Film crews want moving shots at head height where there is no room or time for track: in studios, on pavements, through doorways and beside actors. They need a radio-controlled camera car with a mast that can be raised and lowered and a stabilised camera head on top. One operator drives and another aims the camera. People work close to it, so a stop button must halt everything, and the mast must hold its height with the power off.

The maker is a small metalworking and assembly shop for film equipment, with two fitters. It can pay for one modest dedicated production tool. All other tooling must be cheap enough for short runs.

| Need | Target or limit |
|---|---|
| Volume | 60 a year |
| Works cost, without camera | 14,000 euro at most |
| Length, width | 1,050 mm, 720 mm at most |
| Mass without camera | 65 kg at most, for two people to lift |
| Camera | up to 10 kg and 150 mm wide, 3/8-16 screw |
| Load on mast top; on deck | 150 N; 500 N |
| Users' own heads | four M5 on a 56 mm circle |
| Users' own deck rigs | six M8 on a 150 mm circle |
| Mast travel | 500 mm, within 20 s |
| Lens height | 1,500 mm or lower when down, 1,650 mm or higher when up |
| Top speed, mast down | 20 km/h |
| Ramp, mast down, full load | climb and hold 1:12 |
| Turning circle | 4.5 m at most |
| Ground clearance, full load | 40 mm at least |
| Cables and joints to cross, full load | 10 mm high |
| Camera movement | pan endless, roll 45° and tilt 135° each way, 90°/s |
| Stability, mast up | no tipping in driving, braking or bends |
| Running time | 4 h of mixed set work |
| Weather | light rain, 0 to 40 °C |

# The design

**A heavy camera on a narrow car**

The raised camera governs this car. I take 59 kg for the car and 10 kg for the camera, or 119 kg with 50 kg on the deck. With the mast up I estimate that it tips at 0.41 g sideways and 0.48 g lengthwise, still to be tested. So I want the wheels far apart and the heavy items low. A 689 mm wheelbase and 552 mm track with 86 mm tyres make the car 638 mm wide.

A rigid frame would be cheaper. But 10 mm under one side tilts it by 10/552, about 1°, and moves a lens 1.84 m up by some 33 mm. Springs cannot level a lasting step, but they soften short bumps such as cables. So I choose double wishbones with two bought coil-over shocks a wheel. At 20 N/mm a shock and a lever ratio of 0.622, a wheel's rate is 15.5 N/mm. Fitted 6.5 mm shorter than free, the springs carry 162 N a wheel, about the sprung car with its camera. 50 kg on the deck adds 123 N a corner, so the body sinks 8 mm of its 24 mm bump travel. Springs of 16 N/mm would pass less shake to the camera, but let the body sink 12 mm. With the deck load 100 mm further back they would leave only 39 mm of clearance at the rear of the skirts, and 9 mm of bump travel.

The lower wishbone is milled from 12 mm 7075. Three times the 292 N wheel load, 51 mm outside the shock pin, gives 45 N m there. The two flanks beside its window see about 80 MPa.

The frame is an 8 mm floor plate with laser-cut 6061 walls screwed on. At 60 cars a year that needs only drilling jigs. The front is low, so two 8 mm spine walls stiffen it. At the steering notch 35 mm of wall height remains. Half of 1,100 N sprung load, 119 mm from the axle at the notch's far end, gives 65 N m and 20 MPa there. The 12 mm deck rests on three cross plates and both side walls. The covers are bent 5052 sheet.

**One motor, four wheels**

Hub motors would save shafts, but need four controllers and four brakes and add unsprung mass. I use one 48 V, 800 W motor at 3,000 rpm with a spring-applied brake. A 30:46 spur pair, a limited-slip centre differential and two 40:13 axle differentials reduce its speed 4.72 times. The wheels turn at 636 rpm, which on 166 mm tyres is 19.9 km/h.

The spur pair's 57 mm centre distance also lifts the 80 mm motor 8 mm clear of the propeller shaft beneath it. Two pillars locate the gear plate on the motor plate, whose bearing and pillar seats are bored in one set-up.

A 1:12 ramp at the 65 kg limit plus both loads asks 102 N, and rolling about 25 N. The centre shaft's rated 3.7 N m gives 137 N at the tyres before axle losses, and its 4.4 N m peak gives 163 N. The 2.4 N m brake holds 136 N. With the mast up and only the camera aboard, that peak is 0.24 g and the brake 0.20 g, both below tipping.

The differentials, jointed half shafts, tyres and shocks are bought, which serves the cost limit. Each wheel's centre plane lies between the centres of its two 6902 bearings. Its nut tightens on metal: the hex hub's sleeve passes through the nylon rim. At 240 rims a year, I spend the one production tool on moulding them in PA6-GF30.

Two 5.4 N m servos, joined by a drag link, turn the wheels 30° inside and 21° outside. The outer tyre then sweeps a circle of about 4.0 m. At standstill with a full deck, scrub may need 0.8 × 292 N × 47 mm = 11 N m a wheel. A servo gives about 5.4 × 69/45 = 8.3 N m, so a loaded car must steer while rolling.

**A mast that stays up and keeps rain out**

A scissor lift has many pins, each with play. A telescopic tube has two guides. I let the outer 130 mm tube move over a fixed 100 mm one, so it sheds rain like a hood. At full height the guide centres are still 146 mm apart. Their radial clearances, 0.06 and 0.04 mm, let the lens rock about 0.7 mm each way. Both guides are slit, so temperature does not jam them.

Moving tube, head and camera weigh about 23 kg, or 227 N. A ball screw would run back under that and hang on its brake alone. A Tr16x4 screw with a bronze nut has a 5.2° lead angle and holds while thread friction exceeds about 0.09. Greased bronze on steel can fall to that, and the mast could then sink onto someone beside it. So the screw also gets a spring-applied brake of 0.5 N m. Without any friction the load would turn the screw with 227 N × 4 mm / 2π = 0.14 N m. Only 8 mm is free between lift motor and propeller shaft, so the brake sits above the screw's bearings, inside the fixed tube. The geared motor turns it at 450 rpm, so 500 mm takes 17 s, plus a little for creeping at the ends. Its rated lift is 330 N.

A 35 mm square push tube between two acetal pads stops the mast turning, with about 0.3° of play. The moving tube stops 25 mm above its flange, and foam fills 20 mm of that, to keep fingers from being crushed. The head's supply runs in a coiled lead round the push tube.

**Holding ten kilograms level**

Geared head motors would be smaller, but 0.1° of backlash moves the picture 87 mm at 50 m. I use direct-drive motors of 0.8 N m, two of them on tilt. At 0.8 N m a 10 kg camera may be only 8 mm out of balance, so plate, shoe, rails and pan tube all slide, with 4 mm marks on the cradle bar. One motor module serves all four places.

The roll motor carries yoke and camera overhung. About 34 N m on bearings 34 mm apart is 1.0 to 1.2 kN, against a static rating of 5 kN. That overhang also tries to turn the cross tube in the roll hub, so two 5 mm pins hold it.

Carbon arms would be lighter, but need moulds and many hours. Sand-cast A356 arms with 4 mm walls need cheap patterns, and one yoke pattern serves both sides. The cost limit decides for casting, and I accept the mass. A slip ring passes the pan axis, and hollow shafts take the wires through roll and tilt.

**Power and building order**

A 48 V, 10 Ah battery feeds a contactor whose coil runs through key and stop button. Opening it cuts drive, lift and head, and the brakes on drive motor and lift screw close. The receiver commands only the body board, which is to limit speed to 8 km/h at full height. Even then a 0.2 g bend needs a 2.5 m radius, so the board must limit steering too.

The centre drive and the mast are built on the bench. Drive and axles go on the floor first, then corners, steering and its cover, shocks, electrics, side covers, mast and wheels. The head is built up last, from its base outward. The servo hatch and low cover come off with the front axle in place.

**Check against the brief**

- Length 934 mm, width 638 mm: met.
- Mass: 54 kg budget, about 59 kg estimated; to be weighed.
- Camera: 174 mm between the thumb wheels, slot for 3/8-16: met, but a 150 mm wide camera can use only 12 mm of the shoe's 18 mm shift to each side. The 10 kg is to be tested.
- Mast load: 330 N of lift covers 150 N and also our own heavier head with its camera. Deck load: stresses in frame and wishbones are low; to be tested.
- Both bolt circles: met, but the deck's six holes hold the mast and are free for a rig only with the mast off. Whether rigs must also ride with the mast on is still to be asked of the buyer; they would need holes of their own.
- Travel 500 mm in about 17 s: met. Holding without power: the screw's brake has 0.5 N m against the load's 0.14 N m, even without thread friction: met.
- Tilt axis 1,337 mm high when down, 1,837 mm when up: met.
- Speed 19.9 km/h: met in round figures. Ramp: holding met; climbing has little continuous margin, to be tested. It takes 127 N of the rated 137 N, so axle losses above 7% call on the peak torque, and the motor's heating on the longest ramp must be worked out first.
- Turning circle about 4.0 m: met while rolling. Steering a fully loaded car at standstill would take servos of at least 7.2 N m.
- Clearance: 53 mm less 8 mm leaves 45 mm under the skirts with the deck load centred on the mast's axis, before the tyres flatten. A load set 100 mm further back lowers the rear of the skirts by 2 mm more, to about 43 mm. The tyres may flatten by 3 mm there at most, which must still be measured: to be tested.
- Cables and joints: about 16 mm of bump travel is left under a centred load. A load 100 mm further back puts 36 N more on each rear wheel, which takes 2.3 mm and leaves about 14 mm for the 10 mm needed; to be tested.
- Ranges: stops at 47° and 138°, pan endless: met while camera and cradle stay within 195 mm of the tilt axis; the knob under the cradle bar leaves that circle if the rails are set more than 49 mm down. 90°/s with 10 kg: to be tested.
- Stability: the limits are wired for, but the firmware is not written; to be tested.
- Stop button: cuts every drive, as wired. But from 19.9 km/h the 136 N brake alone needs about 8 m with the camera and 13 m with a full deck too, and the head coasts unbraked. This stays open: a shorter stop needs a lower speed near people, or a stronger brake that still keeps below tipping. The head needs driver boards that short its motors' windings when the supply drops, to slow it.
- Four hours means 120 W on average: to be tested.
- Rain: the head has narrow gaps without rubbing seals; to be tested, as is the temperature range.
- Cost: not costed; parts and hours must be priced against the 14,000 euro before release. Bought running gear, cast arms and laser-cut plates serve it.

design.py (build123d, millimetres) builds the pieces and their assembly, and ends with product, the parts list, where each made piece names the folder of its shop programs. Its other words: bodies: what moves as one, the first standing still; joins: how the copies of a body hold; joints: a tree, each at 0 in the pose drawn; stops: copies that meet at the end of a range; loops: pins that close a linkage; couples: gears, screws, belts and cables; rolls: how it runs on the floor; springs: their two ends; cables: drawn only; order: each copy with the way it comes from, and how far; show: about six seconds of the product at work; along: threaded on before the wire is fixed; yearly: how many are made in a year; spec: the ratings, loads, sizes and flows of such a product; drives: what moves each axis; tools: tool points with their payload; unit: two parts of one bought reducer or screw. Part 1 of 5:

FILE: design.py
"""Radio-controlled camera car with a lift column and a three-axis gimbal. The car's nose points to -x."""

import math
from contextlib import contextmanager

from build123d import *


# ---- Running gear
WHEELBASE, TRACK = 689, 552
AXLE_X = WHEELBASE / 2
TYRE_D, TYRE_W, RIM_D, RIM_WALL = 166, 86, 118, 4
HUB_Z = TYRE_D / 2
RING_D, RING_BORE, RING_T, RING_SCREW_R = 134, 100, 4, 54.5
SPOKES, WHEEL_HEX = 6, 24  # 24 mm hexagon and M12 nut of 1/5 scale wheels
KINGPIN_Y = TRACK / 2 - 40
PIVOT_Y, ARM_SPAN, ARM_DROP, PIN_Z, ARM_T = 50, 160, 18, 28, 12
ARM_L = math.hypot(ARM_SPAN, ARM_DROP)
ARM_SLOPE = math.degrees(math.atan2(ARM_DROP, ARM_SPAN))
ARM_DROOP, ARM_BUMP = -3.5, 8.5
FORK_OUT, FORK_IN, PLAY = 25, 15, 0.2
PIN_Y = PIVOT_Y + ARM_SPAN - KINGPIN_Y  # the wishbones' outer pins, from the kingpin
SHAFT_Z = HUB_Z + ARM_DROP
JOINT_Y = KINGPIN_Y - ARM_SPAN  # centre of the half shaft's inner joint
YOKE_L, YOKE_PIN = 24, 18
KNUCKLE_W, KNUCKLE_H, KNUCKLE_NOSE, KNUCKLE_END, HUB_BORE = 36, 46, 8, 50, 25
MOUTH_W, MOUTH_H, MOUTH_DEPTH = 34, 26, 11  # the knuckle's oval mouth clears the half shaft's turning fork at full lock and droop
HUB_SEAT, HUB_SPACER, HEX_FROM, HEX_TO, HEX_PIN, WEB_TO = 26, 6, 51, 61, 56, 65  # along the stub axle, from the kingpin
HUB_SLEEVE_D, WHEEL_WASHER, HUB_FLOAT = 18, (24, 13, 2.5), 0.75
JAW_IN, JAW_OUT, SPINE_T, WINDOW_UP = 24.1, 32.8, 14, 1.5
KINGPIN_L, KINGPIN_SEAT = 14, 4  # the shoulder is let into the knuckle
STEER_ARM, STEER_IN, STEER_ARM_T, BALL_H = 66, 20, 6, 8  # Ackermann arm
SHOCK_AT, SHOCK_TOP_Y, SHOCK_TOP_Z, SHOCK_X, SHOCK_PIN_L = 110, 112, 199, FORK_OUT + 5, 2 * FORK_OUT + 20
SPRING_FROM, SPRING_L, PISTON_AT, BUFFER_L = 40, 78, 62, 20


def shock_foot(swing=0):
    """(y, z) of a shock's lower eye with the wishbone raised by swing."""
    a = math.radians(swing - ARM_SLOPE)
    return PIVOT_Y + SHOCK_AT * math.cos(a), SHAFT_Z - PIN_Z + SHOCK_AT * math.sin(a)


SHOCK_L, SHOCK_SHORT, SHOCK_LONG = (math.dist((SHOCK_TOP_Y, SHOCK_TOP_Z), shock_foot(a)) for a in (0, ARM_BUMP, ARM_DROOP))

# ---- Frame and body
CLEARANCE, FLOOR_T, PLATE_T, WALL_T, SHEET_T, BEND_R = 55, 8, 10, 6, 2, 2
FLOOR_TOP = CLEARANCE + FLOOR_T
DIFF_L, DIFF_W, AXLE_PLATE_W, LOW_Z = 80, 76, 120, 133
AXLE_END = AXLE_X + DIFF_L / 2 + PLATE_T
AXLE_START = AXLE_X - DIFF_L / 2 - PLATE_T
LOW_TOP = LOW_Z + PLATE_T
OVERHANG = 4
BOX_FRONT, BOX_REAR, BOX_W, DECK_Z, DECK_T = -98, 300, 200, 216, 12
DECK_TOP = DECK_Z + DECK_T
MOTOR_PLATE_X, GEAR_PLATE_X = 78, 34
SPINE_Y, SPINE_WALL_T = 28, 8
POD_TOP, SKIRT_Z = 210, 53
POD = [(-90, 104), (284, 104), (244, 196), (16, 196), (-47, 157)]  # the high pod's flat top, between its bends
LOW_HALF, HATCH_FROM = 156, -278.5
LOW_COVER = [(HATCH_FROM + 0.5, 40), (-290, 40), (-290, 90), (-225, LOW_HALF), (-54, LOW_HALF), (-100, 99)]
FOLD, RELIEF = BEND_R + SHEET_T, 1
DIE_ROOM = 24  # an upward flange ends this far from the corner
VENTS, VENT_FROM, VENT_PITCH, VENT_Z = 7, -208, 23, 75
LAMP_Z, LAMP_L, LAMP_ALONG = 132, 132, 40
TOWER_T, TOWER_TOP, CAP_T, CAP_L, CAP_W = 10, 210, 6, 76, 236
BUMPER_X, BUMPER_L, BUMPER_D, BUMPER_H, BUMPER_Z, BRACKET_Y, RUBBER_T = 438, 290, 25, 22, 111, 28, 4
PANEL_X, PANEL_L, PANEL_W, PANEL_T = 227, 136, 140, 3
DISPLAY_X, KEY_X, BUTTON_X, SOCKET_X = 230, 182, 272, 100
TAIL_LAMP_X, ANTENNA_X, ANTENNA_Y, SHELF_END = 410, 420, 40, 434

# ---- Drive and steering
MODULE, PINION_TEETH, WHEEL_TEETH, GEAR_W, DIFF_RATIO = 1.5, 30, 46, 16, 40 / 13
MOTOR_Z = SHAFT_Z + MODULE * (PINION_TEETH + WHEEL_TEETH) / 2
MOTOR_SIZE, MOTOR_L, BRAKE_L, MOTOR_SPIGOT, MOTOR_SHAFT, MOTOR_PCD = 80, 124, 42, 70, 19, 90  # 80 mm servo flange
GEAR_X = MOTOR_PLATE_X - 8 - GEAR_W
PROP_D, PROP_WALL, PROP_BORE, PROP_END, BALL_IN, PLUNGE = 18, 3.5, 12, 283, 12, 0.5
CAGE_D, CAGE_FLANGE, CAGE_SCREW_R = 42, (60, 4), 26
PILLAR_D, PILLAR_Y, PILLAR_Z, PILLAR_SEAT = 12, 40, 80, 3
CENTRE_FROM, CENTRE_TO = GEAR_PLATE_X - 2, MOTOR_PLATE_X + PLATE_T + 2
SERVO_X, SERVO_Y, HORN_R, LINK_R, HORN_Z, HORN_T, HORN_SWING = -AXLE_X + 123, 56, 45, 26, 120, 5, 35
LINK_T, SPLINE_TEETH, SPLINE_D, SPLINE_ROOT = 6, 15, 8, 7.2  # 15-tooth spline of large-scale servos
SERVO_L, SERVO_W, SERVO_NOSE, SERVO_EAR_Z, SERVO_TOP, SERVO_HOLES = 66, 30, 16, 100, 113, (76, 17)  # large-scale servo case
SERVO_EXIT_Z, SERVO_NOTCH = 82, 8  # where its lead leaves
TIE_IN = Vector(SERVO_X - HORN_R, SERVO_Y, HORN_Z - BALL_H)
TIE_OUT = Vector(-AXLE_X + STEER_ARM, KINGPIN_Y - STEER_IN, HUB_Z + STEER_ARM_T / 2 + BALL_H)
TIE_L, BALL_SHANK = (TIE_OUT - TIE_IN).length, 22

# ---- Electrics
BATTERY, BATTERY_AT, STRAP_W, STRAP_FOOT, PAD_T = (200, 80, 132), (130, -150), 40, 20, 3
BOARD_PLUGS = {"supply": (40, 6), "column": (20, 24), "lights": (-8, 24), "tail lamp": (-30, 24), "brake": (-46, 8), "radio": (-46, -10), "drive": (-35, -10), "buttons": (-28, -25), "stop": (-12, -25)}
BOARD, BOARD_AT, BOARD_HOLES, BOARD_T, POST_H = (110, 64), (178, 164), (100, 54), 1.6, 8

# ---- Column: heights as lowered
STROKE, LIFT, LEAD = 500, 65, 4
FLANGE_D, FLANGE_T, FLANGE_PCD, PILOT_D, PILOT_H, GLAND_Y = 170, 8, 150, 90, 4, 75
FLANGE_TOP = DECK_TOP + FLANGE_T
FIXED_STOCK, MOVING_D, TUBE_T, HONED = 100, 130, 4, 0.1  # drawn tubes; their sliding faces and seats are honed
FIXED_D, FIXED_WALL, MOVING_WALL = FIXED_STOCK - 2 * HONED, TUBE_T - 2 * HONED, TUBE_T - HONED
FIXED_BORE, MOVING_BORE = FIXED_D - 2 * FIXED_WALL, MOVING_D - 2 * MOVING_WALL
FINGER_GAP, GUARD_T = 25, 20  # the tube stops a finger's gap above the flange, and its lowest part is foam
MOVING_FROM, MOVING_TO, CAP_TOP, MOUNT_TOP = FLANGE_TOP + FINGER_GAP, 946, 950, 985
FOOT_FROM, FOOT_TO, FOOT_SCREW_R = FLANGE_TOP - 2, 310, 36
GUIDE_FROM, FIXED_TO, GUIDE_TO, RING_H, COVER_T, WEB_T, POCKET_R = 877, 907, 930, 20, 5, 12, 34
BAND_W, BAND_T, BAND_PLAY, RING_PLAY, RING_SLIT = 15, 2.5, 0.08, 0.12, 7  # both guides are slit, so heat and cold do not jam them
SWITCH, SWITCH_R, HOLDER, ROD_D, ROD_THREAD, ROD_ASIDE = (7, 12, 28), 26, (10, 20, 26), 6, 16, 7  # 1 from the lead nut's flange
NUT_Z, PUSH_W, PUSH_T, PLUG_H = GUIDE_FROM - STROKE, 35, 3, 20
KEY_PAD_W, KEY_PAD_T, KEY_PAD_PLAY, KEY_PAD_SCREW = 33, 8, 0.04, (24.5, 10)
COIL_R, COIL_TURNS, COIL_D, HEAD_SOCKET_Y = 31.5, 7, 4, 47  # the gimbal's coiled lead, and its socket on the far side
COIL_END = 90 - math.degrees(math.acos(COIL_R / HEAD_SOCKET_Y))
COUPLING_FROM, COUPLING_TO, COUPLING_SCREWS = 240, FOOT_TO - 20, (250, 274)
LIFT_BRAKE_D, LIFT_BRAKE_H, LIFT_BRAKE_FROM, BRAKE_HUB_D, BRAKE_HUB_L = 58, 28, FOOT_TO + 4, 20, 42  # on the lead screw, above its bearings
NECK_D, MOUNT_D, MOUNT_T, MOUNT_SCREW_R = 46, 72, 10, 28

# ---- Gimbal: heights as it stands
BASE_Z = MOUNT_TOP + LIFT
ADAPTER_T, SPIGOT_D, SPIGOT_H, SOCKET_D, LATCH_Z, LATCH_ANGLES = 6, 42, 24, 70, BASE_Z + 12, (70, 110)  # quick release; knob and catch are on the far side
BASE_D, BASE_FROM, BASE_TO, BASE_WALL, PORT_Z, BASE_RIB = 110, BASE_Z + 20, BASE_Z + 87, 4, BASE_Z + 37, (8, 3, 12)  # rib: width, depth, height
PAN_TUBE_Z, PAN_HUB_D, PAN_HUB_H, ARM_TUBE_D, ARM_TUBE_T = BASE_Z + 113, 72, 43, 25, 4
PAN_TUBE_FROM, PAN_TUBE_TO, SLEEVE_FROM, SLEEVE_D = -116, 148, 114, 34
SLIT_W, SLIT_SCREW, TUBE_KEYWAY = 1.5, (10, -25), (4.05, 3)
ROLL_Z, ROLL_X, BARREL_D = BASE_Z + 352, 213, 88
CAST_WALL, DRAFT = 4, 2  # of both arms
PAN_ARM = [(-18, 150, 190, 36), (14, 146, 206, 42), (39, 163, 220, 48), (104, 199, 246, 60), (129, 211, 245, 64), (166, 212, 244, 64), (188, 211, 249, 62), (214, 211, 260, 58)]  # z above the tube, x from, x to, width
SCREEN_AT, SCREEN_LEAN, SCREEN_PAD = (235, 64), 23, (92, 36)
YOKE_X, YOKE_Y, YOKE_BEND, YOKE_FROM, CROSS_TUBE = 175, 150, 55, 26.5, 130
YOKE = [(68, 36, 46, 14), (60, 44, 55, 18), (52, 46, 58, 20), (26, 46, 58, 20), (16, 48, 54, 17), (4, 56, 42, 8), (-20, 56, 42, 8)]  # limb, collar and neck: x, width, height, corner radius
ROLL_HUB_D, ROLL_HUB_H, HUB_FLOOR = 52, 48, 6
ROLL_PIN_Y = 14  # two pins through the roll hub and the cross tube hold the overhanging yoke up
LOCK_BLOCK, LOCK_SCREW, STOP_R, ROLL_STOP, TILT_STOP = (30, 12, 10.5), 9, 32, 47, 138  # the stops lie just beyond the working 45 and 135 degrees
TILT_X, TILT_Y, TILT = -41, 128, 6
RAIL_Y, RAIL_T, RAIL_W, RAIL_UP, RAIL_DOWN, CLAMP_D, CLAMP_T, RAIL_SCREW_Z = 108, 12, 40, 143, 128, 76, 19, 24
BAR_H, BAR_Z, SHOE_T, SHOE, CAMERA_PLATE = 24, -116, 10, (-44, 64, 76), (-73, 63, 50, 14)  # front, rear, width, thickness
SHOE_LIP, LIPS_FROM, LIPS_TO, SHOE_EAR, SHOE_KNOB_Y = 20, -30, 26, 4, -10
TICK, TICK_PITCH = (1, 0.3, 6), 4  # the cradle bar's scales: width, depth, length
DOVETAIL_W, DOVETAIL_H, DOVETAIL_ANGLE, SENSOR_X = 44, 8, 60, 45
JAW_X, JAW_L, JAW_W, JAW_PLAY, JAW_PIN_X, CATCH_AT, RAMP = 10, 80, 7, 0.3, 28, (-37, 15.5), 30
CAMERA_UP = 8  # a 10 kg camera balances the cradle with its centre of mass this far above the tilt axis
SHOE_TRAVEL, PAN_TRAVEL, PLATE_TRAVEL, TUBE_PLAY = 18, 24, 28, 0.06  # each way, for balancing
# One motor module serves all four gimbal motors; z runs from its front face
CAN_D, CAN_L, NOSE_D, MOUNT_WALL, FRONT_WALL, CAN_SCREW_R, BEARING_TO = 78, 50, 52, 6, 8, 31, 4
SHAFT_HEAD_D, SHAFT_OUT, SHAFT_SCREW_R, SHAFT_BORE = 40, 9, 10.5, 12.5
STATOR_D, STATOR_FROM, STATOR_L, SHIELD_D, SHIELD_FROM, SHIELD_T = 69, -9, 20, 70, -30, 12
DRIVER_D, DRIVER_BORE, DRIVER_SCREW_R, LEAD_R, ENTRY_Z, ENTRY_W, MAGNET = 66, 22, 28.5, 28, -46, 14, (24, 16, 4)

# ---- Standard parts; every screw that goes into metal gets medium thread locker
PITCH = {3: 0.5, 4: 0.7, 5: 0.8, 6: 1, 8: 1.25, 10: 1.5, 12: 1.75}
CLEAR = {3: 3.4, 4: 4.5, 5: 5.5, 6: 6.6, 8: 9}
KEY = {3: 2.5, 4: 3, 5: 4, 6: 5, 8: 6}
CAP_HEAD = {3: 5.5, 4: 7, 5: 8.5, 6: 10, 8: 13}
BUTTON_HEAD = {3: (5.7, 1.65), 4: (7.6, 2.2), 5: (9.5, 2.75)}
SUNK_HEAD = 2.24
SCREWS = {"Cap screw": "ISO4762", "Button screw": "ISO7380", "Sunk screw": "ISO10642", "Set screw": "ISO4026"}
BEARINGS = {"6902": (15, 28, 7, 19.2), "6906": (30, 47, 9, 35.2), "6201": (12, 32, 10, 18.4)}  # bore, outside, width, inner ring
SEAT_GRIP, SHAFT_GRIP, SLIP, LEAD_IN = 0.02, 0.01, 0.02, 0.5  # a bearing is pressed into its seat or onto its shaft; its other ring slips in
PIVOT_D, PIVOT_THREAD, SHORT_THREAD, PIVOT_BUSH = 6, 9.5, 6, (8, 10)  # shoulder screws, 6 with M5, and their plain bushes
PLUNGER_D, PLUNGER_L, LOCK_PIN, LOCK_STROKE, LOCK_HOLE, PIN_GROOVE = 6, 12, 4, 5, 4.2, (4.4, 3.5)  # index plungers; hole and groove for a pin
BUSH_D, GROMMET_D = 6, 14  # holes for cable bushes and grommets

X, Y, Z = Vector(1, 0, 0), Vector(0, 1, 0), Vector(0, 0, 1)
LOW = (Align.CENTER, Align.CENTER, Align.MIN)
HIGH = (Align.CENTER, Align.CENTER, Align.MAX)


# ==== Layout: where each copy goes, on which body, in which order, and the holes that its screws ask for

places, body_of, holes, standard = {}, {}, {}, {}
order, joins, joints, pin_slides, loops, stops, springs = [], [], [], [], [], [], []
benches = [order]


def frame(at=(0, 0, 0), z=Z, x=None):
    return Location(Plane(at, x_dir=x, z_dir=z))


def point(place, *p):
    return (place * Pos(*p)).position


def heading(place, v):
    return point(place, *v) - place.position


def xyz(v):
    return [round(c, 4) + 0.0 for c in v]


def polar(r, degrees, z=0):
    return Vector(r * math.cos(math.radians(degrees)), r * math.sin(math.radians(degrees)), z)


def across(x):
    """A plate that stands across the car, its thickness from x rearward."""
    return frame((x, 0, 0), X, Y)


def lengthwise(y):
    """A plate that stands along the car, its thickness from y toward -y."""
    return frame((0, y, 0), -Y, X)


def new(piece, place, body="frame"):
    places.setdefault(piece, []).append(place)
    copy = f"{piece}-{len(places[piece])}"
    body_of[copy] = body
    return copy


def place_of(copy):
    piece, _, number = copy.rpartition("-")
    return places[piece][int(number) - 1]


def step(copies, way=None, travel=60, path=None):
    how = {"path": [xyz(move) for move in path]} if path else {} if way is None else {"from": xyz(way), "travel": travel}
    benches[-1].append({"put": list(copies), **how})


def put(piece, place, way=None, travel=60, body="frame"):
    copy = new(piece, place, body)
    step([copy], way, travel)
    return copy


@contextmanager
def aside(name, way, travel):
    """What is put inside this block is built on the bench and then goes in as one."""
    benches.append([])
    yield
    steps = benches.pop()
    benches[-1].append({"group": name, "steps": steps})
    step(["@" + name], way, travel)


def hole(copy, at, way, d, depth, through=True, **more):
    """Notes a drilled hole in the piece's own coordinates; more: tap, tap_depth, pitch, countersink, ream."""
    back = place_of(copy).inverse()
    found = {"at": xyz(point(back, *at)), "along": xyz(heading(back, way)), "d": round(d, 2), "depth": round(depth, 2), "through": through, **more}
    known = holes.setdefault(copy.rpartition("-")[0], [])
    middle = lambda h: Vector(h["at"]) + Vector(h["along"]) * h["depth"] / 2
    if not any(min((middle(h) - middle(found)).length, math.dist(h["at"], found["at"])) < 0.01 for h in known):
        known.append(found)


def tapped(copy, at, way, d, length, wall=None, pitch=None):
    """A thread for a screw that enters by length; right through if the wall is given."""
    p = pitch or PITCH[d]
    deep = wall or math.ceil(length + 1.5 * p)
    hole(copy, at, way, d - p if p != 1.25 else d - 1.2, wall or deep + math.ceil(2 * p), bool(wall), tap=d, tap_depth=deep, **({"pitch": pitch} if pitch else {}))


def reamed(copy, at, way, d, depth, grip=0):
    """A hole for a press fit gets a lead-in."""
    hole(copy, at, way, d - 0.2, depth, ream=round(d - grip, 2), **({"countersink": d + 2 * LEAD_IN} if grip else {}))


def screws(kind, d, length, spots, through=(), into=None, wall=None, sink=0, body=None):
    """A set of screws. spots: (point on the first face, way of the shank); through: (copy, thickness) from the head down."""
    piece = f"{kind} M{d}x{length}"
    standard[piece] = (kind, d, length)
    fitted = {}
    for at, way in spots:
        at, run = Vector(at), 0
        for k, (copy, thick) in enumerate(through):
            sunk = {"countersink": round(SUNK_HEAD * d + 2 * sink, 2)} if kind == "Sunk screw" and k == 0 else {}
            hole(copy, at + way * run, way, CLEAR[d], thick, **sunk)
            run += thick
        if into:
            tapped(into, at + way * run, way, d, length + sink - run, wall)
        fitted.setdefault(tuple(xyz(-way)), []).append(new(piece, frame(at + way * sink, -way), body or body_of[into or through[0][0]]))
    for way, copies in fitted.items():
        step(copies, way, length + 2 * d)


def set_screw(d, length, tip, way, into, wall):
    """A set screw whose tip bears at that point, through a wall."""
    piece = f"Set screw M{d}x{length}"
    standard[piece] = ("Set screw", d, length)
    tapped(into, tip - way * wall, way, d, length, wall + 1.5)
    return put(piece, frame(tip - way * length, -way), -way, wall + length + 28, body_of[into])


def shoulder_thread(length):
    return PIVOT_THREAD if length > KINGPIN_L else SHORT_THREAD


def pivot(length, at, way, into, wall=None, nut=False):
    """A shoulder screw: at is under its head, and its thread starts length further on, in that copy or in a nut."""
    piece = f"Shoulder screw {PIVOT_D}x{length}"
    standard[piece] = ("Shoulder screw", PIVOT_D, length)
    put(piece, frame(at, -way), -way, length + 12, body_of[into])
    if nut:
        put("Pivot nut", frame(at + way * length, way), way, 12, body_of[into])
    else:
        tapped(into, at + way * length, way, 5, shoulder_thread(length), wall)


def spring_pin(d, length, start, way, *holders):
    """Driven in along way, until its rear end is at start."""
    piece = f"Spring pin {d}x{length}"
    standard[piece] = ("Spring pin", d, length)
    pin = put(piece, frame(start, way), -way, length + 4, body_of[holders[0]])
    joins.extend([pin, copy, "press"] for copy in holders)
    return pin


def cross_pin(d, length, middle, way, hub, shaft, shaft_d, hub_d=None):
    """A spring pin through a shaft and its hub; with no hub named, its ends slide in a slot."""
    sizes = {shaft: shaft_d, hub: hub_d or length} if hub else {shaft: shaft_d}
    spring_pin(d, length, middle - way * length / 2, way, *sizes)
    for copy, size in sizes.items():
        hole(copy, middle - way * size / 2, way, d, size)


def pivot_bushes(copy, middle, along, half):
    """A plain bush flush with each end of a hinge's hole."""
    for v in SIDES:
        joins.append([put("Pivot bush", frame(middle + along * v * half, -along * v), along * v, 14, body_of[copy]), copy, "press"])


def knob(stud, shoulder, way, body, kind="Knob"):
    """A knob or thumb wheel whose stud runs along way."""
    piece = f"{kind} M5x{stud}"
    standard[piece] = (kind, 5, stud)
    put(piece, frame(shoulder, -way), -way, stud + 4, body)


def plunger(name, at, way, into, wall, engaged=False, **more):
    """A sprung index pin that points along way."""
    tapped(into, at, way, PLUNGER_D, 0, wall)
    out = LOCK_STROKE * engaged
    parts = [new("Plunger pin", frame(at + way * out, way), name), new("Plunger body", frame(at, way), body_of[into])]
    step(parts, -way, PLUNGER_L + LOCK_STROKE + 2)
    ends = [-out, LOCK_STROKE - out]
    pin_slides.append({"name": name, "type": "slide", "on": body_of[into], "moves": name, "at": xyz(at + way * PLUNGER_L * 0.75), "axis": xyz(way), "range": ends, "holds_by": parts, **more})
    stops.extend({"joint": name, "at": end, "between": parts} for end in ends)


def bearing(size, place, fixed, turning, way, travel=30):
    """Gives the outer and the inner ring, on those two bodies."""
    rings = new(f"Bearing {size} outer ring", place, fixed), new(f"Bearing {size} inner ring", place, turning)
    step(rings, way, travel)
    return rings


def cable_bush(piece, wall, at, way, thick, sunk=0):
    """Lines a cable's hole through a wall."""
    hole(wall, at, way, BUSH_D, thick)
    joins.append([put(piece, frame(at + way * sunk, way), -way, 12, body_of[wall]), wall, "glue"])


def hinge(name, on, at, axis, limits=None, **more):
    joints.append({"name": name, "type": "hinge", "on": on, "moves": name, "at": xyz(at), "axis": xyz(axis), **({"range": limits} if limits else {}), **more})


def loop(a, b, at, axis, **more):
    loops.append({"between": [a, b], "at": xyz(at), "axis": xyz(axis), **more})


def from_below(copy, spots, d=5):
    screws("Sunk screw", d, 20, [((x, y, CLEARANCE), Z) for x, y in spots], [(floor, FLOOR_T)], copy)


def radial(r, z, angles, place=Location()):
    return [(point(place, *polar(r, a, z)), heading(place, -polar(1, a))) for a in angles]


def circle(r, z, angles, way, place=Location()):
    return [(point(place, *polar(r, a, z)), heading(place, way)) for a in angles]


SIDES = (-1, 1)
THREE, FOUR, DIAGONAL, SIX = (0, 120, 240), (0, 90, 180, 270), (45, 135, 225, 315), range(0, 360, 60)

# ---- Centre drive
floor = put("Floor", Pos(0, 0, CLEARANCE))
BULKHEAD_W = BOX_W - 2 * WALL_T
BULKHEAD_SCREW_Y = 70
bulkhead_x = {"Front bulkhead-1": BOX_FRONT, "Motor plate-1": MOTOR_PLATE_X, "Rear bulkhead-1": AXLE_START - PLATE_T}
on_shaft = lambda x: frame((x, 0, SHAFT_Z), X, Y)
on_motor = lambda x: frame((x, 0, MOTOR_Z), X, Y)
with aside("motor unit", Z, 180):
    motor_plate = put("Motor plate", across(MOTOR_PLATE_X))
    motor_face = on_motor(MOTOR_PLATE_X + PLATE_T)
    motor = new("Drive motor stator", motor_face)
    step([motor, new("Drive motor rotor", motor_face, "motor rotor"), new("Drive motor brake", motor_face)], X, 60)
    screws("Cap screw", 6, 20, circle(MOTOR_PCD / 2, -PLATE_T, DIAGONAL, Z, motor_face), [(motor_plate, PLATE_T)], motor)
    pinion = put("Motor pinion", on_motor(GEAR_X), -X, 50, "motor rotor")
    set_screw(5, 6, Vector(GEAR_X + GEAR_W + 4.5, 0, MOTOR_Z + MOTOR_SHAFT / 2), -Z, pinion, 6.5)
    # In a bend the centre differential lets the front axle run ahead; cage and both outputs are on one body, as when it runs straight
    with aside("centre differential unit", -X, 70):
        middle = on_shaft((CENTRE_FROM + CENTRE_TO) / 2)
        cage = new("Centre differential cage", middle, "centre shaft")
        centre_outputs = {e: new("Centre differential output", middle * Rot(90 - 90 * e, 0, 0), "centre shaft") for e in SIDES}
        step([cage, *centre_outputs.values()])
        spur = put("Spur wheel", on_shaft(GEAR_X), X, 70, "centre shaft")
        screws("Cap screw", 4, 12, circle(CAGE_SCREW_R, -CAGE_FLANGE[1], DIAGONAL, Z, on_shaft(GEAR_X)), [(cage, CAGE_FLANGE[1])], spur)
        for e, x in ((-1, GEAR_PLATE_X + PLATE_T - BEARINGS["6902"][2]), (1, MOTOR_PLATE_X)):
            joins.append([bearing("6902", on_shaft(x), "frame", "centre shaft", X * e, 40)[1], cage, "press"])
    # Two pillars pilot the gear plate on the motor plate; their seats are bored with the bearings' seats
    for s in SIDES:
        put("Gear pillar", frame((GEAR_PLATE_X + PLATE_T - PILLAR_SEAT, s * PILLAR_Y, PILLAR_Z), X), -X, 50)
    gear_plate = put("Gear plate", frame((GEAR_PLATE_X + PLATE_T, 0, 0), -X, -Y), -X, 40)
    for s in SIDES:
        screws("Cap screw", 5, 55, [((GEAR_PLATE_X, s * PILLAR_Y, PILLAR_Z), X)], [(gear_plate, PLATE_T)])
        tapped(motor_plate, Vector(MOTOR_PLATE_X + PILLAR_SEAT, s * PILLAR_Y, PILLAR_Z), X, 5, 0, PLATE_T - PILLAR_SEAT)
from_below(motor_plate, [(MOTOR_PLATE_X + PLATE_T / 2, s * BULKHEAD_SCREW_Y) for s in SIDES])
for piece in ("Front bulkhead", "Rear bulkhead"):
    x = bulkhead_x[piece + "-1"]
    from_below(put(piece, across(x), Z, 170), [(x + PLATE_T / 2, s * BULKHEAD_SCREW_Y) for s in SIDES])
SERVO_LEAD_Z, TAIL_LEAD_Z = 112, 156
LEAD_HOLES = {"Front bulkhead-1": [(s * SERVO_Y, SERVO_LEAD_Z) for s in SIDES], "Rear bulkhead-1": [(0, TAIL_LEAD_Z)]}
for copy, spots in LEAD_HOLES.items():
    for y, z in spots:
        hole(copy, (bulkhead_x[copy], y, z), X, GROMMET_D, PLATE_T)
        joins.append([put("Grommet", frame((bulkhead_x[copy], y, z), X), -X, 14), copy, "press"])
hinge("centre shaft", "frame", (GEAR_X, 0, SHAFT_Z), X)
hinge("motor rotor", "frame", (MOTOR_PLATE_X + 60, 0, MOTOR_Z), X)

# ---- Axles: e is -1 in front and 1 at the rear
ENDS = {-1: "front", 1: "rear"}
axle_plates, outputs, pinions = {}, {}, {}
for e, end in ENDS.items():
    start = CENTRE_TO if e > 0 else CENTRE_FROM
    prop = put(f"{end.capitalize()} propeller shaft", frame((start, 0, SHAFT_Z), X * e, Y), X * e, 340, "centre shaft")
    for x, way in ((start, X * e), (e * PROP_END, -X * e)):
        hole(prop, (x, 0, SHAFT_Z), way, PROP_BORE - 0.2, 2 * BALL_IN, False, ream=PROP_BORE, countersink=PROP_BORE + 2 * LEAD_IN)
    cross_pin(4, 18, Vector(start + e * BALL_IN, 0, SHAFT_Z), Y, None, centre_outputs[e], PROP_BORE)
    with aside(f"{end} axle unit", X * e, 60):
        outer = put("Outer axle plate", frame((e * (AXLE_END - PLATE_T), 0, 0), X * e, Y * e))
        for s in SIDES:
            bracket = put("Bumper bracket", frame((e * AXLE_END, s * BRACKET_Y + e * PLATE_T / 2, 0), -Y * e, X * e), X * e, 30)
            screws("Sunk screw", 5, 20, [((e * (AXLE_END - PLATE_T), s * BRACKET_Y, z), X * e) for z in (84, 122)], [(outer, PLATE_T)], bracket)
        centre = Pos(e * AXLE_X, 0, SHAFT_Z) * Rot(0, 0, 90 - 90 * e)
        case, outputs[e], pinions[e] = new("Differential case", centre), new("Differential crown", centre, f"{end} axle"), new("Differential pinion", centre, "centre shaft")
        step([case, outputs[e], pinions[e]], -X * e, 30)
        inner = put("Inner axle plate", frame((e * AXLE_START, 0, 0), X * e, Y * e), -X * e, 60)
        for plate, x, way in ((outer, AXLE_END, -X * e), (inner, AXLE_START, X * e)):
            screws("Sunk screw", 5, 16, [((e * x, 0, SHAFT_Z + dz), way) for dz in (-24, 24)], [(plate, PLATE_T)], case)
    axle_plates[e] = (inner, outer)
    for plate, x in ((inner, AXLE_START + PLATE_T / 2), (outer, AXLE_END - PLATE_T / 2)):
        from_below(plate, [(e * x, s * 16) for s in SIDES])
    cross_pin(4, 18, Vector(e * (PROP_END - BALL_IN), 0, SHAFT_Z), Y, None, pinions[e], PROP_BORE)
    hinge(f"{end} axle", "frame", (e * AXLE_X, 0, SHAFT_Z), Y)  # both side shafts on one body, as when it runs straight

# ---- Corners: s is -1 on the car's left and 1 on its right
CORNERS = {(e, s): f"{ENDS[e]} {'left' if s < 0 else 'right'}" for e in ENDS for s in SIDES}
lower_arms, knuckles, stubs = {}, {}, {}
for (e, s), c in CORNERS.items():
    corner = Pos(e * AXLE_X, 0, 0) * Rot(0, 0, 90 - 90 * s)
    out, along = Y * s, X * s
    hub = corner * Pos(0, KINGPIN_Y, HUB_Z)
    on_stub = lambda y: hub * Pos(0, y, 0) * Rot(-90, 0, 0)
    inner, outer = axle_plates[e]
    arms, wheel, carrier_body = {}, f"{c} wheel", f"{c} upright"
    for level, dz in (("lower", -PIN_Z), ("upper", PIN_Z)):
        root = corner * Pos(0, PIVOT_Y, SHAFT_Z + dz) * Rot(-ARM_SLOPE, 0, 0)
        with aside(f"{c} {level} arm unit", Z if dz > 0 else out, 70):
            arm = arms[level] = put(f"{level.capitalize()} wishbone", root, body=f"{c} {level} arm")
            pivot_bushes(arm, root.position, along, DIFF_L / 2 - PLAY)
        head = root.position + X * e * (DIFF_L / 2 + PLATE_T)
        reamed(outer, head, -X * e, PIVOT_D, PLATE_T)
        for v in SIDES:
            reamed(arm, root.position - along * v * (DIFF_L / 2 - PLAY), along * v, PIVOT_BUSH[0], 17, SEAT_GRIP)
        pivot(DIFF_L + PLATE_T, head, -X * e, inner, PLATE_T)
        if e > 0:  # room for the screw's tip
            hole("Rear bulkhead-1", head - X * (DIFF_L + 2 * PLATE_T), -X, CLEAR[6], PLATE_T)
        hinge(f"{c} {level} arm", "frame", root.position, along, [ARM_DROOP, ARM_BUMP])
        if level == "lower":
            inboard = corner * Pos(0, JOINT_Y, SHAFT_Z)
            with aside(f"{c} half shaft unit", out, 40):
                yokes = new("Half shaft yoke", inboard * Rot(0, 0, 180), f"{ENDS[e]} axle"), new("Half shaft yoke", hub, wheel)
                crosses = new("Half shaft cross", inboard, f"{c} inner cross"), new("Half shaft cross", hub, f"{c} outer cross")
                step([*yokes, *crosses, new("Half shaft", inboard * Rot(-ARM_SLOPE, 0, 0), f"{c} half shaft")])
                stub = stubs[e, s] = put("Stub axle", on_stub(0), out, 30, wheel)
                cross_pin(3, 20, point(hub, 0, YOKE_PIN, 0), -Z, yokes[1], stub, 10)
            cross_pin(3, 20, point(inboard, 0, -YOKE_PIN, 0), -Z, yokes[0], outputs[e], 10)
            hinge(f"{c} inner cross", f"{ENDS[e]} axle", inboard.position, Z, [-25, 25])
            hinge(f"{c} half shaft", f"{c} inner cross", inboard.position, X, [-25, 25])
            hinge(f"{c} outer cross", f"{c} half shaft", hub.position, X, [-40, 40])
    lower_arms[e, s] = arms["lower"]

    def hub_bearings(housing):
        """The stub slides in; the wheel nut clamps hex hub, inner rings and inner spacer against its shoulder."""
        first, _ = bearing("6902", on_stub(HUB_SEAT), body_of[housing], wheel, out)
        put("Hub spacer", on_stub(HUB_SEAT + 7), out, 30, body_of[housing])
        put("Inner hub spacer", on_stub(HUB_SEAT + 7), out, 30, wheel)
        second, _ = bearing("6902", on_stub(HUB_SEAT + 7 + HUB_SPACER), body_of[housing], wheel, out)
        clip = put("Hub circlip", on_stub(HUB_SEAT + 14 + HUB_SPACER), out, 10, body_of[housing])
        joins.extend([[first, housing, "press"], [second, housing, "press"], [clip, housing, "snap"]])

    with aside(f"{c} upright unit", out, 130):
        carrier = put("Hub carrier" if e < 0 else "Rear upright", hub, body=carrier_body)
        for dz in (-PIN_Z, PIN_Z):
            pivot_bushes(carrier, point(hub, 0, PIN_Y, dz), along, FORK_IN - PLAY)
        if e < 0:
            for v in SIDES:
                reamed(carrier, point(hub, 0, 0, v * JAW_OUT), -Z * v, PIVOT_BUSH[0], JAW_OUT - JAW_IN, SEAT_GRIP)
                joins.append([put("Kingpin bush", frame(point(hub, 0, 0, v * JAW_IN), Z * v), -Z * v, 12, carrier_body), carrier, "press"])
        else:
            hub_bearings(carrier)
    hole(carrier, point(hub, 0, PIN_Y - SPINE_T / 2, WINDOW_UP), out, HUB_BORE, SPINE_T + 2)
    for level, dz in (("lower", -PIN_Z), ("upper", PIN_Z)):
        pin = point(hub, 0, PIN_Y, dz)
        reamed(carrier, pin - along * (FORK_IN - PLAY), along, PIVOT_BUSH[0], 2 * (FORK_IN - PLAY), SEAT_GRIP)
        hole(carrier, pin + along * (FORK_IN - PLAY), -along, PIVOT_BUSH[0] - 0.2, 2, countersink=PIVOT_BUSH[0] + 2 * LEAD_IN)
        reamed(arms[level], pin - along * FORK_OUT, along, PIVOT_D, FORK_OUT - FORK_IN)
        pivot(FORK_OUT + FORK_IN, pin - along * FORK_OUT, along, arms[level], FORK_OUT - FORK_IN)
    hinge(carrier_body, f"{c} lower arm", point(hub, 0, PIN_Y, -PIN_Z), along, [-ARM_BUMP, -ARM_DROOP])
    loop(f"{c} upper arm", carrier_body, point(hub, 0, PIN_Y, PIN_Z), X)
    if e < 0:
        with aside(f"{c} knuckle unit", out, 100):
            knuckle = knuckles[s] = put("Knuckle", Pos(hub.position) * Rot(90 - 90 * s, 0, 0), body=f"{c} knuckle")
            hub_bearings(knuckle)
        for v in SIDES:
            pivot(KINGPIN_L, point(hub, 0, 0, v * (KNUCKLE_H / 2 - KINGPIN_SEAT + KINGPIN_L)), -Z * v, knuckle, (KNUCKLE_H - HUB_BORE) / 2 - KINGPIN_SEAT + 1)
        hinge(f"{c} knuckle", carrier_body, hub.position, Z, [-30, 30])
    hinge(wheel, f"{c} knuckle" if e < 0 else carrier_body, point(hub, 0, HUB_SEAT + 10, 0), Y)
    for v in SIDES:  # the joint's two trunnions
        loop(f"{c} outer cross", wheel, hub.position + Z * v * 7.7, Z)
    put("Hex hub", on_stub(0), out, 50, wheel)
    cross_pin(4, 22, point(hub, 0, HEX_PIN, 0), -Z, None, stub, 15)

# ---- Steering
spine_walls = [put("Spine wall", lengthwise(s * SPINE_Y + SPINE_WALL_T / 2), Z, 90) for s in SIDES]
SPINE_SCREW_X = (-287, -205, -115)
for s, wall in zip(SIDES, spine_walls):
    from_below(wall, [(x, s * SPINE_Y) for x in SPINE_SCREW_X], 4)
    screws("Cap screw", 4, 20, [((BOX_FRONT + PLATE_T, s * SPINE_Y, z), -X) for z in (88, 110)], [("Front bulkhead-1", PLATE_T)], wall)
horns, servos = {}, {}
for s in SIDES:
    side, c = "left" if s < 0 else "right", CORNERS[-1, s]
    axis = Pos(SERVO_X, s * SERVO_Y, 0)
    ears = [SERVO_X - SERVO_NOSE + SERVO_L / 2 + v * SERVO_HOLES[0] / 2 for v in SIDES]
    blocks = [put("Servo block", Pos(x, s * SERVO_Y, FLOOR_TOP), Z) for x in ears]
    servo, spline = servos[s] = new("Steering servo", axis), new("Steering servo output", axis, f"{side} horn")
    step([servo, spline], Z, 80)
    for x, block in zip(ears, blocks):
        screws("Cap screw", 4, 50, [((x, s * SERVO_Y + v * SERVO_HOLES[1] / 2, SERVO_EAR_Z + 5), -Z) for v in SIDES], [(servo, 5), (block, SERVO_EAR_Z - FLOOR_TOP)], floor, FLOOR_T)
    a, b = (Vector(p.X, s * p.Y, p.Z) for p in (TIE_IN, TIE_OUT))
    run, rod_body = (b - a).normalized(), f"{side} tie rod"
    with aside(f"{side} tie rod unit", Z, 14):
        put("Tie rod", frame(a + run * (BALL_SHANK - 10), run), body=rod_body)
        for at, way, stud_way, body in ((a, run, Z, f"{side} horn"), (b, -run, -Z, f"{c} knuckle")):
            put("Jam nut", frame(at + way * BALL_SHANK, way), -way, 16, rod_body)
            socket = frame(at, way, (stud_way - way * stud_way.dot(way)).normalized())
            step([new("Ball link socket", socket, rod_body), new("Ball link stud", frame(at, stud_way), body)], -way, 14)
    tapped(knuckles[s], b - Z * BALL_H, -Z, 5, 0, STEER_ARM_T)
    put("Jam nut", frame(b - Z * (BALL_H + STEER_ARM_T), -Z), -Z, 10, f"{c} knuckle")
    horn = horns[s] = put("Servo horn", axis * Pos(0, 0, HORN_Z), Z, 20, f"{side} horn")
    tapped(horn, a + Z * (BALL_H + HORN_T), -Z, 5, 0, HORN_T)
    put("Jam nut", frame(a + Z * (BALL_H + HORN_T), Z), Z, 10, f"{side} horn")
    put("Horn washer", axis * Pos(0, 0, HORN_Z + HORN_T), Z, 5, f"{side} horn")
    screws("Button screw", 4, 8, [(point(axis, 0, 0, HORN_Z + HORN_T + 1), -Z)], [], spline)
    hinge(f"{side} horn", "frame", point(axis, 0, 0, SERVO_TOP), Z, [-HORN_SWING, HORN_SWING])
    joints.append({"name": rod_body, "type": "ball", "on": f"{side} horn", "moves": rod_body, "at": xyz(a), "axis": xyz(run), "range": {"tilt": [-50, 50], "lean": [-50, 50], "turn": [-8, 8]}})
    loop(rod_body, f"{c} knuckle", b, Z, type="ball")
drag_link = put("Drag link", Pos(SERVO_X - LINK_R, 0, HORN_Z - 0.5 - LINK_T), Y, 150, "drag link")  # the servos are trimmed alike before it goes in
for s in SIDES:
    head = Vector(SERVO_X - LINK_R, s * SERVO_Y, HORN_Z + HORN_T + 0.5)
    reamed(horns[s], head - Z * 0.5, -Z, PIVOT_D, HORN_T)
    pivot(6, head, -Z, drag_link, LINK_T)
hinge("drag link", "left horn", (SERVO_X - LINK_R, -SERVO_Y, HORN_Z), Z, [-HORN_SWING, HORN_SWING])
loop("drag link", "right horn", (SERVO_X - LINK_R, SERVO_Y, HORN_Z), Z)

# ---- Low decks, towers, shocks and bumpers
low_cover = put("Low cover", Pos(0, 0, LOW_Z - SHEET_T), Z, 100)
for s in SIDES:
    screws("Button screw", 4, 10, [((x, s * (LOW_HALF + FOLD), CLEARANCE + FLOOR_T / 2), -Y * s) for x in (-196, -82)], [(low_cover, SHEET_T)], floor)
for e, end in ENDS.items():
    with aside(f"{end} deck unit", Z, 40):
        deck = put("Nose deck" if e < 0 else "Tail deck", Pos(0, 0, LOW_Z))
        towers = {v: put("Shock tower", frame((e * AXLE_X + v * (FORK_OUT - TOWER_T), 0, 0), X * v, Y * v), Z, 20) for v in SIDES}
        cap = put("Tower cap", Pos(e * AXLE_X, 0, TOWER_TOP), Z, 20)
        for v, tower in towers.items():
            x = e * AXLE_X + v * (FORK_OUT - TOWER_T / 2)
            screws("Sunk screw", 4, 20, [((x, s * 28, LOW_Z), Z) for s in SIDES], [(deck, PLATE_T)], tower)
            screws("Sunk screw", 4, 16, [((x, s * 70, TOWER_TOP + CAP_T), -Z) for s in SIDES], [(cap, CAP_T)], tower)
        for a in FOUR:  # takes the gimbal for low shots
            tapped(cap, Vector(e * AXLE_X, 0, TOWER_TOP + CAP_T) + polar(MOUNT_SCREW_R, a), -Z, 5, 0, CAP_T)
    for plate, x in zip(axle_plates[e], (AXLE_START + PLATE_T / 2, AXLE_END - PLATE_T / 2)):
        screws("Button screw", 5, 20, [((e * x, s * 16, LOW_TOP), -Z) for s in SIDES], [(deck, PLATE_T)], plate)
    if e < 0:
        hatch = put("Servo hatch", Pos(0, 0, LOW_Z), Z, 20)  # it and the low cover come off with the front axle in place
        for s, wall in zip(SIDES, spine_walls):
            screws("Sunk screw", 4, 20, [((SPINE_SCREW_X[0], s * SPINE_Y, LOW_TOP), -Z)], [(deck, PLATE_T)], wall)
            screws("Sunk screw", 4, 20, [((x, s * SPINE_Y, LOW_TOP), -Z) for x in SPINE_SCREW_X[1:]], [(hatch, PLATE_T), (low_cover, SHEET_T)], wall)
    else:
        for piece, at, d in (("Tail lamp", (TAIL_LAMP_X, 0), 10), *(("Antenna", (ANTENNA_X, s * ANTENNA_Y), 6) for s in SIDES)):
            put(piece, Pos(*at, LOW_TOP), Z, 15)
            tapped(deck, Vector(*at, LOW_TOP), -Z, d, 0, PLATE_T)
    for s in SIDES:
        c = CORNERS[e, s]
        top, foot = (Vector(e * AXLE_X, s * y, z) for y, z in ((SHOCK_TOP_Y, SHOCK_TOP_Z), shock_foot()))
        down = (foot - top).normalized()
        for v in SIDES:
            seat = frame(top + X * v * SHOCK_X, down, X)
            parts = new("Shock body", seat, f"{c} shock"), new("Shock rod", seat, f"{c} shock rod"), new("Shock spring", seat * Pos(0, 0, SPRING_FROM), f"{c} shock")
            buffer = new("Shock buffer", seat, f"{c} shock rod")
            step([*parts, buffer], path=[X * v * 24, Z * 170])
            reamed(towers[v], top + X * v * FORK_OUT, -X * v, PIVOT_D, TOWER_T)
            springs.append({"copy": parts[2], "from": [f"{c} shock", xyz(point(seat, 0, 0, SPRING_FROM))], "to": [f"{c} shock rod", xyz(point(seat, 0, 0, SPRING_FROM + SPRING_L))]})
        reamed(lower_arms[e, s], foot + X * FORK_OUT, -X, PIVOT_D, 2 * FORK_OUT)
        for eye, holder in ((top, towers[e]), (foot, lower_arms[e, s])):  # one bright pin carries both shocks
            pivot(SHOCK_PIN_L, eye + X * e * SHOCK_PIN_L / 2, -X * e, holder, nut=True)
        travel = [round(SHOCK_SHORT - SHOCK_L, 2), round(SHOCK_LONG - SHOCK_L, 2)]
        hinge(f"{c} shock", "frame", top, X * s, [-3, 3])  # a corner's two shocks swing alike and share their bodies
        joints.append({"name": f"{c} shock rod", "type": "slide", "on": f"{c} shock", "moves": f"{c} shock rod", "at": xyz(top + down * PISTON_AT + X * SHOCK_X), "axis": xyz(down), "range": travel})
        stops += [{"joint": f"{c} shock rod", "at": t, "between": list(parts[:2])} for t in travel]
        loop(f"{c} shock rod", f"{c} lower arm", foot, X)
    bumper = put("Bumper", frame((e * (BUMPER_X + BUMPER_D / 2), 0, BUMPER_Z), Z, X * e), X * e, 30)
    for k, s in enumerate(SIDES):
        screws("Sunk screw", 5, 35, [((e * (BUMPER_X + BUMPER_D), s * BRACKET_Y, BUMPER_Z), -X * e)], [(bumper, BUMPER_D)], f"Bumper bracket-{k + e + 2}")
    joins.append([put("Bumper strip", frame((e * (BUMPER_X + BUMPER_D), 0, BUMPER_Z), X * e, Y), X * e, 10), bumper, "glue"])

# ---- Electrics, walls, deck and pods
UNITS = {"Drive controller": ((176, 150), (140, 80, 44)), "Contactor": ((62, 156), (62, 38, 52)), "Fuse block": ((20, 126), (76, 22, 20)), "Battery fuse block": ((-28, -122), (60, 26, 24)),
         "Lift converter": ((-30, 60), (90, 56, 30)), "Servo converter": ((-30, -60), (90, 56, 30)), "Receiver": ((236, -66), (64, 30, 16))}  # place and size
for piece, ((x, y), (length, _, _)) in UNITS.items():
    unit = put(piece, Pos(x, y, FLOOR_TOP), Z, 170)
    screws("Cap screw", 4, 10, [((x + v * (length / 2 - 5), y, FLOOR_TOP + 3), -Z) for v in SIDES], [(unit, 3)], floor, FLOOR_T)
for s in SIDES:
    wall = put("Side wall", frame((0, s * (BOX_W - WALL_T) / 2 + WALL_T / 2, 0), -Y, X), Z, 170)
    for copy, x in bulkhead_x.items():
        screws("Button screw", 5, 16, [((x + PLATE_T / 2, s * BOX_W / 2, z), -Y * s) for z in (140, 192)], [(wall, WALL_T)], copy)
board_place = frame((BOARD_AT[0], BOX_W / 2 + POST_H, BOARD_AT[1]), Y, -X)
BOARD_SPOTS = [(u * BOARD_HOLES[0] / 2, v * BOARD_HOLES[1] / 2) for u in SIDES for v in SIDES]
posts = [put("Board post", board_place * Pos(u, v, -POST_H), Y, 10) for u, v in BOARD_SPOTS]
put("Body board", board_place, Y, 20)
for (u, v), post in zip(BOARD_SPOTS, posts):
    tapped(wall, point(board_place, u, v, -POST_H), -Y, 3, 0, WALL_T)
    screws("Button screw", 3, 6, [(point(board_place, u, v, BOARD_T), -Y)], body="frame")
battery = put("Battery", Pos(*BATTERY_AT, FLOOR_TOP), Z, 150)
STRAP_Z = FLOOR_TOP + BATTERY[2] + PAD_T - 1
STRAP_HALF = BATTERY[0] / 2 + 1
with aside("strap unit", Z, 150):
    strap = put("Battery strap", Pos(*BATTERY_AT, STRAP_Z))
    joins.append([put("Battery pad", Pos(*BATTERY_AT, STRAP_Z - PAD_T), -Z, 140), strap, "glue"])
screws("Cap screw", 5, 10, [((BATTERY_AT[0] + v * (STRAP_HALF + STRAP_FOOT - 5), BATTERY_AT[1], FLOOR_TOP + SHEET_T), -Z) for v in SIDES], [(strap, SHEET_T)], floor, FLOOR_T)
top_deck = put("Column deck", Pos(0, 0, DECK_Z), Z, 30)
for copy, x in bulkhead_x.items():
    screws("Sunk screw", 5, 20, [((x + PLATE_T / 2, s * 84, DECK_TOP), -Z) for s in SIDES], [(top_deck, DECK_T)], copy)
put("Column socket", Pos(SOCKET_X, 0, DECK_TOP), Z, 30)
tapped(top_deck, Vector(SOCKET_X, 0, DECK_TOP), -Z, 16, 0, DECK_T, pitch=1)
PANEL_SPOTS = [(PANEL_X + u * (PANEL_L / 2 - 7), v * (PANEL_W / 2 - 7)) for u in SIDES for v in SIDES]
with aside("panel unit", Z, 60):
    panel = put("Control panel", Pos(0, 0, DECK_TOP))
    display = put("Charge display", Pos(DISPLAY_X, 0, DECK_TOP + PANEL_T), Z, 30)
    screws("Button screw", 3, 6, [((DISPLAY_X + v * 28, 0, DECK_TOP + PANEL_T + 3), -Z) for v in SIDES], [(display, 3)], panel, PANEL_T)
    PANEL_PARTS = [("Key switch", KEY_X, -36), ("Charge socket", KEY_X, 36), ("Panel button", BUTTON_X, -36), ("Panel button", BUTTON_X, 36)]
    for piece, x, y in PANEL_PARTS:
        put(piece, Pos(x, y, DECK_TOP + PANEL_T), Z, 40)
        put("Panel nut", frame((x, y, DECK_TOP), -Z), -Z, 40)
screws("Button screw", 4, 10, [((x, y, DECK_TOP + PANEL_T), -Z) for x, y in PANEL_SPOTS], [(panel, PANEL_T)], top_deck, DECK_T)
STOP_AT = (200, 165)  # stop button, on the far side
lamps = {}
for s in SIDES:
    side = "Left" if s < 0 else "Right"
    a, b = (Vector(x, s * y, 0) for x, y in POD[3:])
    run = (b - a).normalized()
    normal = Vector(run.Y, -run.X, 0) * s
    with aside(f"{side} pod unit", Z, 190):
        pod = put(f"{side} pod", Pos(0, 0, POD_TOP - SHEET_T))
        lamps[s] = frame(a + run * LAMP_ALONG + normal * FOLD + Z * LAMP_Z, normal, Z)
        cable_bush("Cable bush", pod, lamps[s].position, -normal, SHEET_T)
        lamp = put("Light bar", lamps[s], normal, 20)
        screws("Button screw", 3, 8, [(point(lamps[s], v * 50, 0, -SHEET_T), normal) for v in SIDES], [(pod, SHEET_T)], lamp)
        if s > 0:
            face = frame((STOP_AT[0], POD[2][1] + FOLD, STOP_AT[1]), Y, X)
            hole(pod, face.position, -Y, 22.3, SHEET_T)
            put("Stop button", face, Y, 50)
            put("Stop button nut", face * Pos(0, 0, -SHEET_T) * Rot(180, 0, 0), -Y, 45)
    screws("Button screw", 4, 10, [((x, s * (BOX_W / 2 + SHEET_T), DECK_Z + DECK_T / 2), -Y * s) for x in (-54, 46, 146, 246)], [(pod, SHEET_T)], top_deck)
    screws("Button screw", 4, 10, [((x, s * (POD[2][1] + FOLD), CLEARANCE + FLOOR_T / 2), -Y * s) for x in (40, 220)], [(pod, SHEET_T)], floor)

# ---- Column
up = lambda z: Pos(0, 0, z)
lifted = lambda z: Pos(0, 0, z + LIFT)
SWITCH_ANGLE, WIRE_ANGLE, CAP_SCREW_R = 180, 158, 23
SWITCH_SPOTS = [Rot(0, 0, SWITCH_ANGLE) * Pos(SWITCH_R, 0, z) for z in (NUT_Z - 3, NUT_Z + STROKE - 7)]  # each marks the last 7 of the stroke, which the motor creeps by its counter
ROD_AT = (SWITCH[0] + HOLDER[0] / 2, ROD_ASIDE)
on_rod = lambda z: point(Rot(0, 0, SWITCH_ANGLE), SWITCH_R + ROD_AT[0], ROD_AT[1], z)
MOTOR_FACE = DECK_TOP - PILOT_H

with aside("column unit", Z, 130):
    foot = put("Column foot", up(FOOT_FROM))
    rings = [bearing("6201", up(FOOT_TO - 20 + 10 * k), "frame", "lift screw", Z, 30)[1] for k in range(2)]
    cover = put("Bearing cover", up(FOOT_TO), Z, 10)
    lift_brake, brake_hub = new("Lift brake", up(LIFT_BRAKE_FROM)), new("Lift brake hub", up(FOOT_TO), "lift screw")
    step([lift_brake, brake_hub], Z, 60)
    screws("Cap screw", 4, 40, circle(CAP_SCREW_R, LIFT_BRAKE_FROM + LIFT_BRAKE_H, THREE, -Z), [(lift_brake, LIFT_BRAKE_H), (cover, 4)], foot)
    lead_screw, nut = new("Lead screw", up(FOOT_TO), "lift screw"), new("Lead nut", lifted(NUT_Z), "lift")
    step([lead_screw, nut], Z, 110)
    joins += [[ring, lead_screw, "press"] for ring in rings]
    cross_pin(3, BRAKE_HUB_D, Vector(0, 0, FOOT_TO + BRAKE_HUB_L - 5), Y, brake_hub, lead_screw, 12)
    coupling = put("Coupling", up(COUPLING_FROM), -Z, 70, "lift screw")
    with aside("lift motor unit", -Z, 50):
        flange = put("Column flange", up(DECK_TOP))
        lift_motor = new("Lift motor", up(MOTOR_FACE))
        step([lift_motor, new("Lift motor shaft", up(MOTOR_FACE), "lift screw")], -Z, 50)
        screws("Sunk screw", 5, 20, circle(20, FOOT_FROM, FOUR, -Z), [(flange, FOOT_FROM - MOTOR_FACE)], lift_motor)
        put("Column gland", Pos(0, GLAND_Y, FLANGE_TOP), Z, 15)
        tapped(flange, Vector(0, GLAND_Y, FLANGE_TOP), -Z, 12, 0, FLANGE_T, pitch=1.5)
    screws("Sunk screw", 6, 25, circle(FOOT_SCREW_R, MOTOR_FACE, DIAGONAL, Z), [(flange, FOOT_FROM - MOTOR_FACE)], foot)
    for z in COUPLING_SCREWS:
        hole(foot, polar(FIXED_BORE / 2, 0, z), -X, 8, FIXED_BORE / 2 - 24)
        set_screw(5, 6, Vector(5, 0, z), -X, coupling, 7)
    for copy, top, depth in ((foot, FOOT_TO, FOOT_TO - FOOT_FROM), (flange, FOOT_FROM, FOOT_FROM - MOTOR_FACE)):
        for a in (WIRE_ANGLE, 90):  # for the switches' leads and the gimbal's
            hole(copy, polar(FOOT_SCREW_R, a, top), -Z, 8, depth)
    with aside("switch rod unit", Z, 20):
        put("Switch rod", Pos(on_rod(FOOT_TO - 10)))
        put("Rod nut", Pos(on_rod(FOOT_TO)), -Z, 15)
    tapped(foot, on_rod(FOOT_TO), -Z, ROD_D, 10)
    for name, spot in zip(("low", "high"), SWITCH_SPOTS):
        with aside(f"{name} switch unit", Z, 560):
            holder = put("Switch holder", spot * Pos(ROD_AT[0], ROD_ASIDE - 3, -22))
            switch = put("Limit switch", spot, heading(spot, -X), 10)
            screws("Button screw", 3, 10, [(point(spot, 2.5, 0, -15), heading(spot, X))], [(switch, SWITCH[0] - 2.5)], holder, HOLDER[0])
        hole(holder, point(spot, *ROD_AT, -22), Z, ROD_D + 0.1, HOLDER[2])
        set_screw(4, 4, point(spot, ROD_AT[0], ROD_ASIDE + ROD_D / 2, -6), heading(spot, -Y), holder, 4)
    with aside("push tube unit", Z, 520):
        push_tube = put("Push tube", lifted(NUT_Z), body="lift")
        plug = put("Push tube plug", lifted(GUIDE_TO - PLUG_H), Z, 30, "lift")
        screws("Button screw", 4, 8, radial(PUSH_W / 2, GUIDE_TO - PLUG_H / 2 + LIFT, (90, 270)), [(push_tube, PUSH_T)], plug)
    screws("Button screw", 4, 8, radial(PUSH_W / 2, NUT_Z + 15 + LIFT, (90, 270)), [(push_tube, PUSH_T)], nut, 6.8)
    fixed_tube = put("Fixed tube", up(FLANGE_TOP), Z, 780)
    for z in (FLANGE_TOP + 14, FOOT_TO - 24):
        screws("Sunk screw", 4, 12, radial(FIXED_D / 2, z, (22, 112, 202, 292)), [(fixed_tube, FIXED_WALL)], foot, sink=0.2)
    guard = put("Finger guard", lifted(MOVING_FROM - GUARD_T), Z, 720, "lift")
    guide_ring = put("Guide ring", lifted(MOVING_FROM), Z, 720, "lift")
    guide = put("Top guide", up(GUIDE_FROM), Z, 130)
    hole(guide, on_rod(GUIDE_FROM), Z, ROD_D + 0.2, GUIDE_TO - COVER_T - GUIDE_FROM, countersink=10)  # the rod stands above the tube, and enters in sight
    hole(guide, Vector(0, COIL_R - 1, GUIDE_FROM), Z, COIL_D + 2, WEB_T, countersink=COIL_D + 4)
    screws("Button screw", 4, 12, radial(FIXED_D / 2, GUIDE_FROM + WEB_T / 2, DIAGONAL), [(fixed_tube, FIXED_WALL)], guide)
    for a in (0, 180):  # each pad is pushed against the push tube over a feeler gauge and screwed down: 0.3 degrees of twist are left
        side = Rot(0, 0, a) * up(GUIDE_FROM + WEB_T)
        pad = put("Key pad", side, Z, 110)
        spots = [point(side, KEY_PAD_SCREW[0], v * KEY_PAD_SCREW[1], KEY_PAD_T) for v in SIDES]
        for spot in spots:
            hole(pad, spot, -Z, CLEAR[5] + 0.5, KEY_PAD_T)
            tapped(guide, spot - Z * KEY_PAD_T, -Z, 5, 0, WEB_T)
        screws("Button screw", 5, 16, [(spot, -Z) for spot in spots], body="frame")
    put("Guide band", up(GUIDE_TO - COVER_T - BAND_W - 0.2), Z, 100)
    band_cover = put("Band cover", up(GUIDE_TO - COVER_T), Z, 80)
    screws("Sunk screw", 4, 12, circle(45, GUIDE_TO, FOUR, -Z), [(band_cover, COVER_T)], guide)
    moving_tube = put("Moving tube", lifted(MOVING_FROM), Z, 730, "lift")
    joins.append([guard, moving_tube, "glue"])
    screws("Sunk screw", 4, 12, radial(MOVING_D / 2, MOVING_FROM + RING_H / 2 + LIFT, DIAGONAL), [(moving_tube, MOVING_WALL)], guide_ring, (MOVING_BORE - FIXED_D) / 2)
    with aside("column cap unit", Z, 30):
        column_cap = put("Column cap", lifted(GUIDE_TO), body="lift")
        mount = put("Gimbal mount", lifted(CAP_TOP), Z, 10, "lift")
        screws("Sunk screw", 5, 35, circle(17, GUIDE_TO + LIFT, THREE, Z), [(column_cap, CAP_TOP - GUIDE_TO)], mount)
        head_sockets = [Pos(0, HEAD_SOCKET_Y, CAP_TOP + LIFT), frame((0, BASE_D / 2, PORT_Z), Y)]
        put("Head socket", head_sockets[0], Z, 12, "lift")
        tapped(column_cap, head_sockets[0].position, -Z, 8, 0, (CAP_TOP - GUIDE_TO) / 2, pitch=1)
    screws("Cap screw", 8, 55, [((0, 0, BASE_Z - 14), -Z)], body="lift")
    tapped(plug, Vector(0, 0, GUIDE_TO + LIFT), -Z, 8, 0, PLUG_H)
    screws("Sunk screw", 4, 12, radial(MOVING_D / 2, (GUIDE_TO + MOVING_TO) / 2 + LIFT, DIAGONAL), [(moving_tube, MOVING_WALL)], column_cap)
screws("Sunk screw", 8, 20, circle(FLANGE_PCD / 2, FLANGE_TOP, SIX, -Z), [(flange, FLANGE_T)], top_deck, DECK_T)
step([new("Column plug", Pos(SOCKET_X, 0, DECK_TOP))], Z, 20)
hinge("lift screw", "frame", (0, 0, FOOT_TO - 10), Z)
joints.append({"name": "lift", "type": "slide", "on": "frame", "moves": "lift", "at": [0, 0, GUIDE_TO - 10], "axis": [0, 0, 1], "range": [-LIFT, STROKE - LIFT]})
stops += [{"joint": "lift", "at": -LIFT, "between": [column_cap, band_cover]}, {"joint": "lift", "at": STROKE - LIFT, "between": [nut, guide]}]
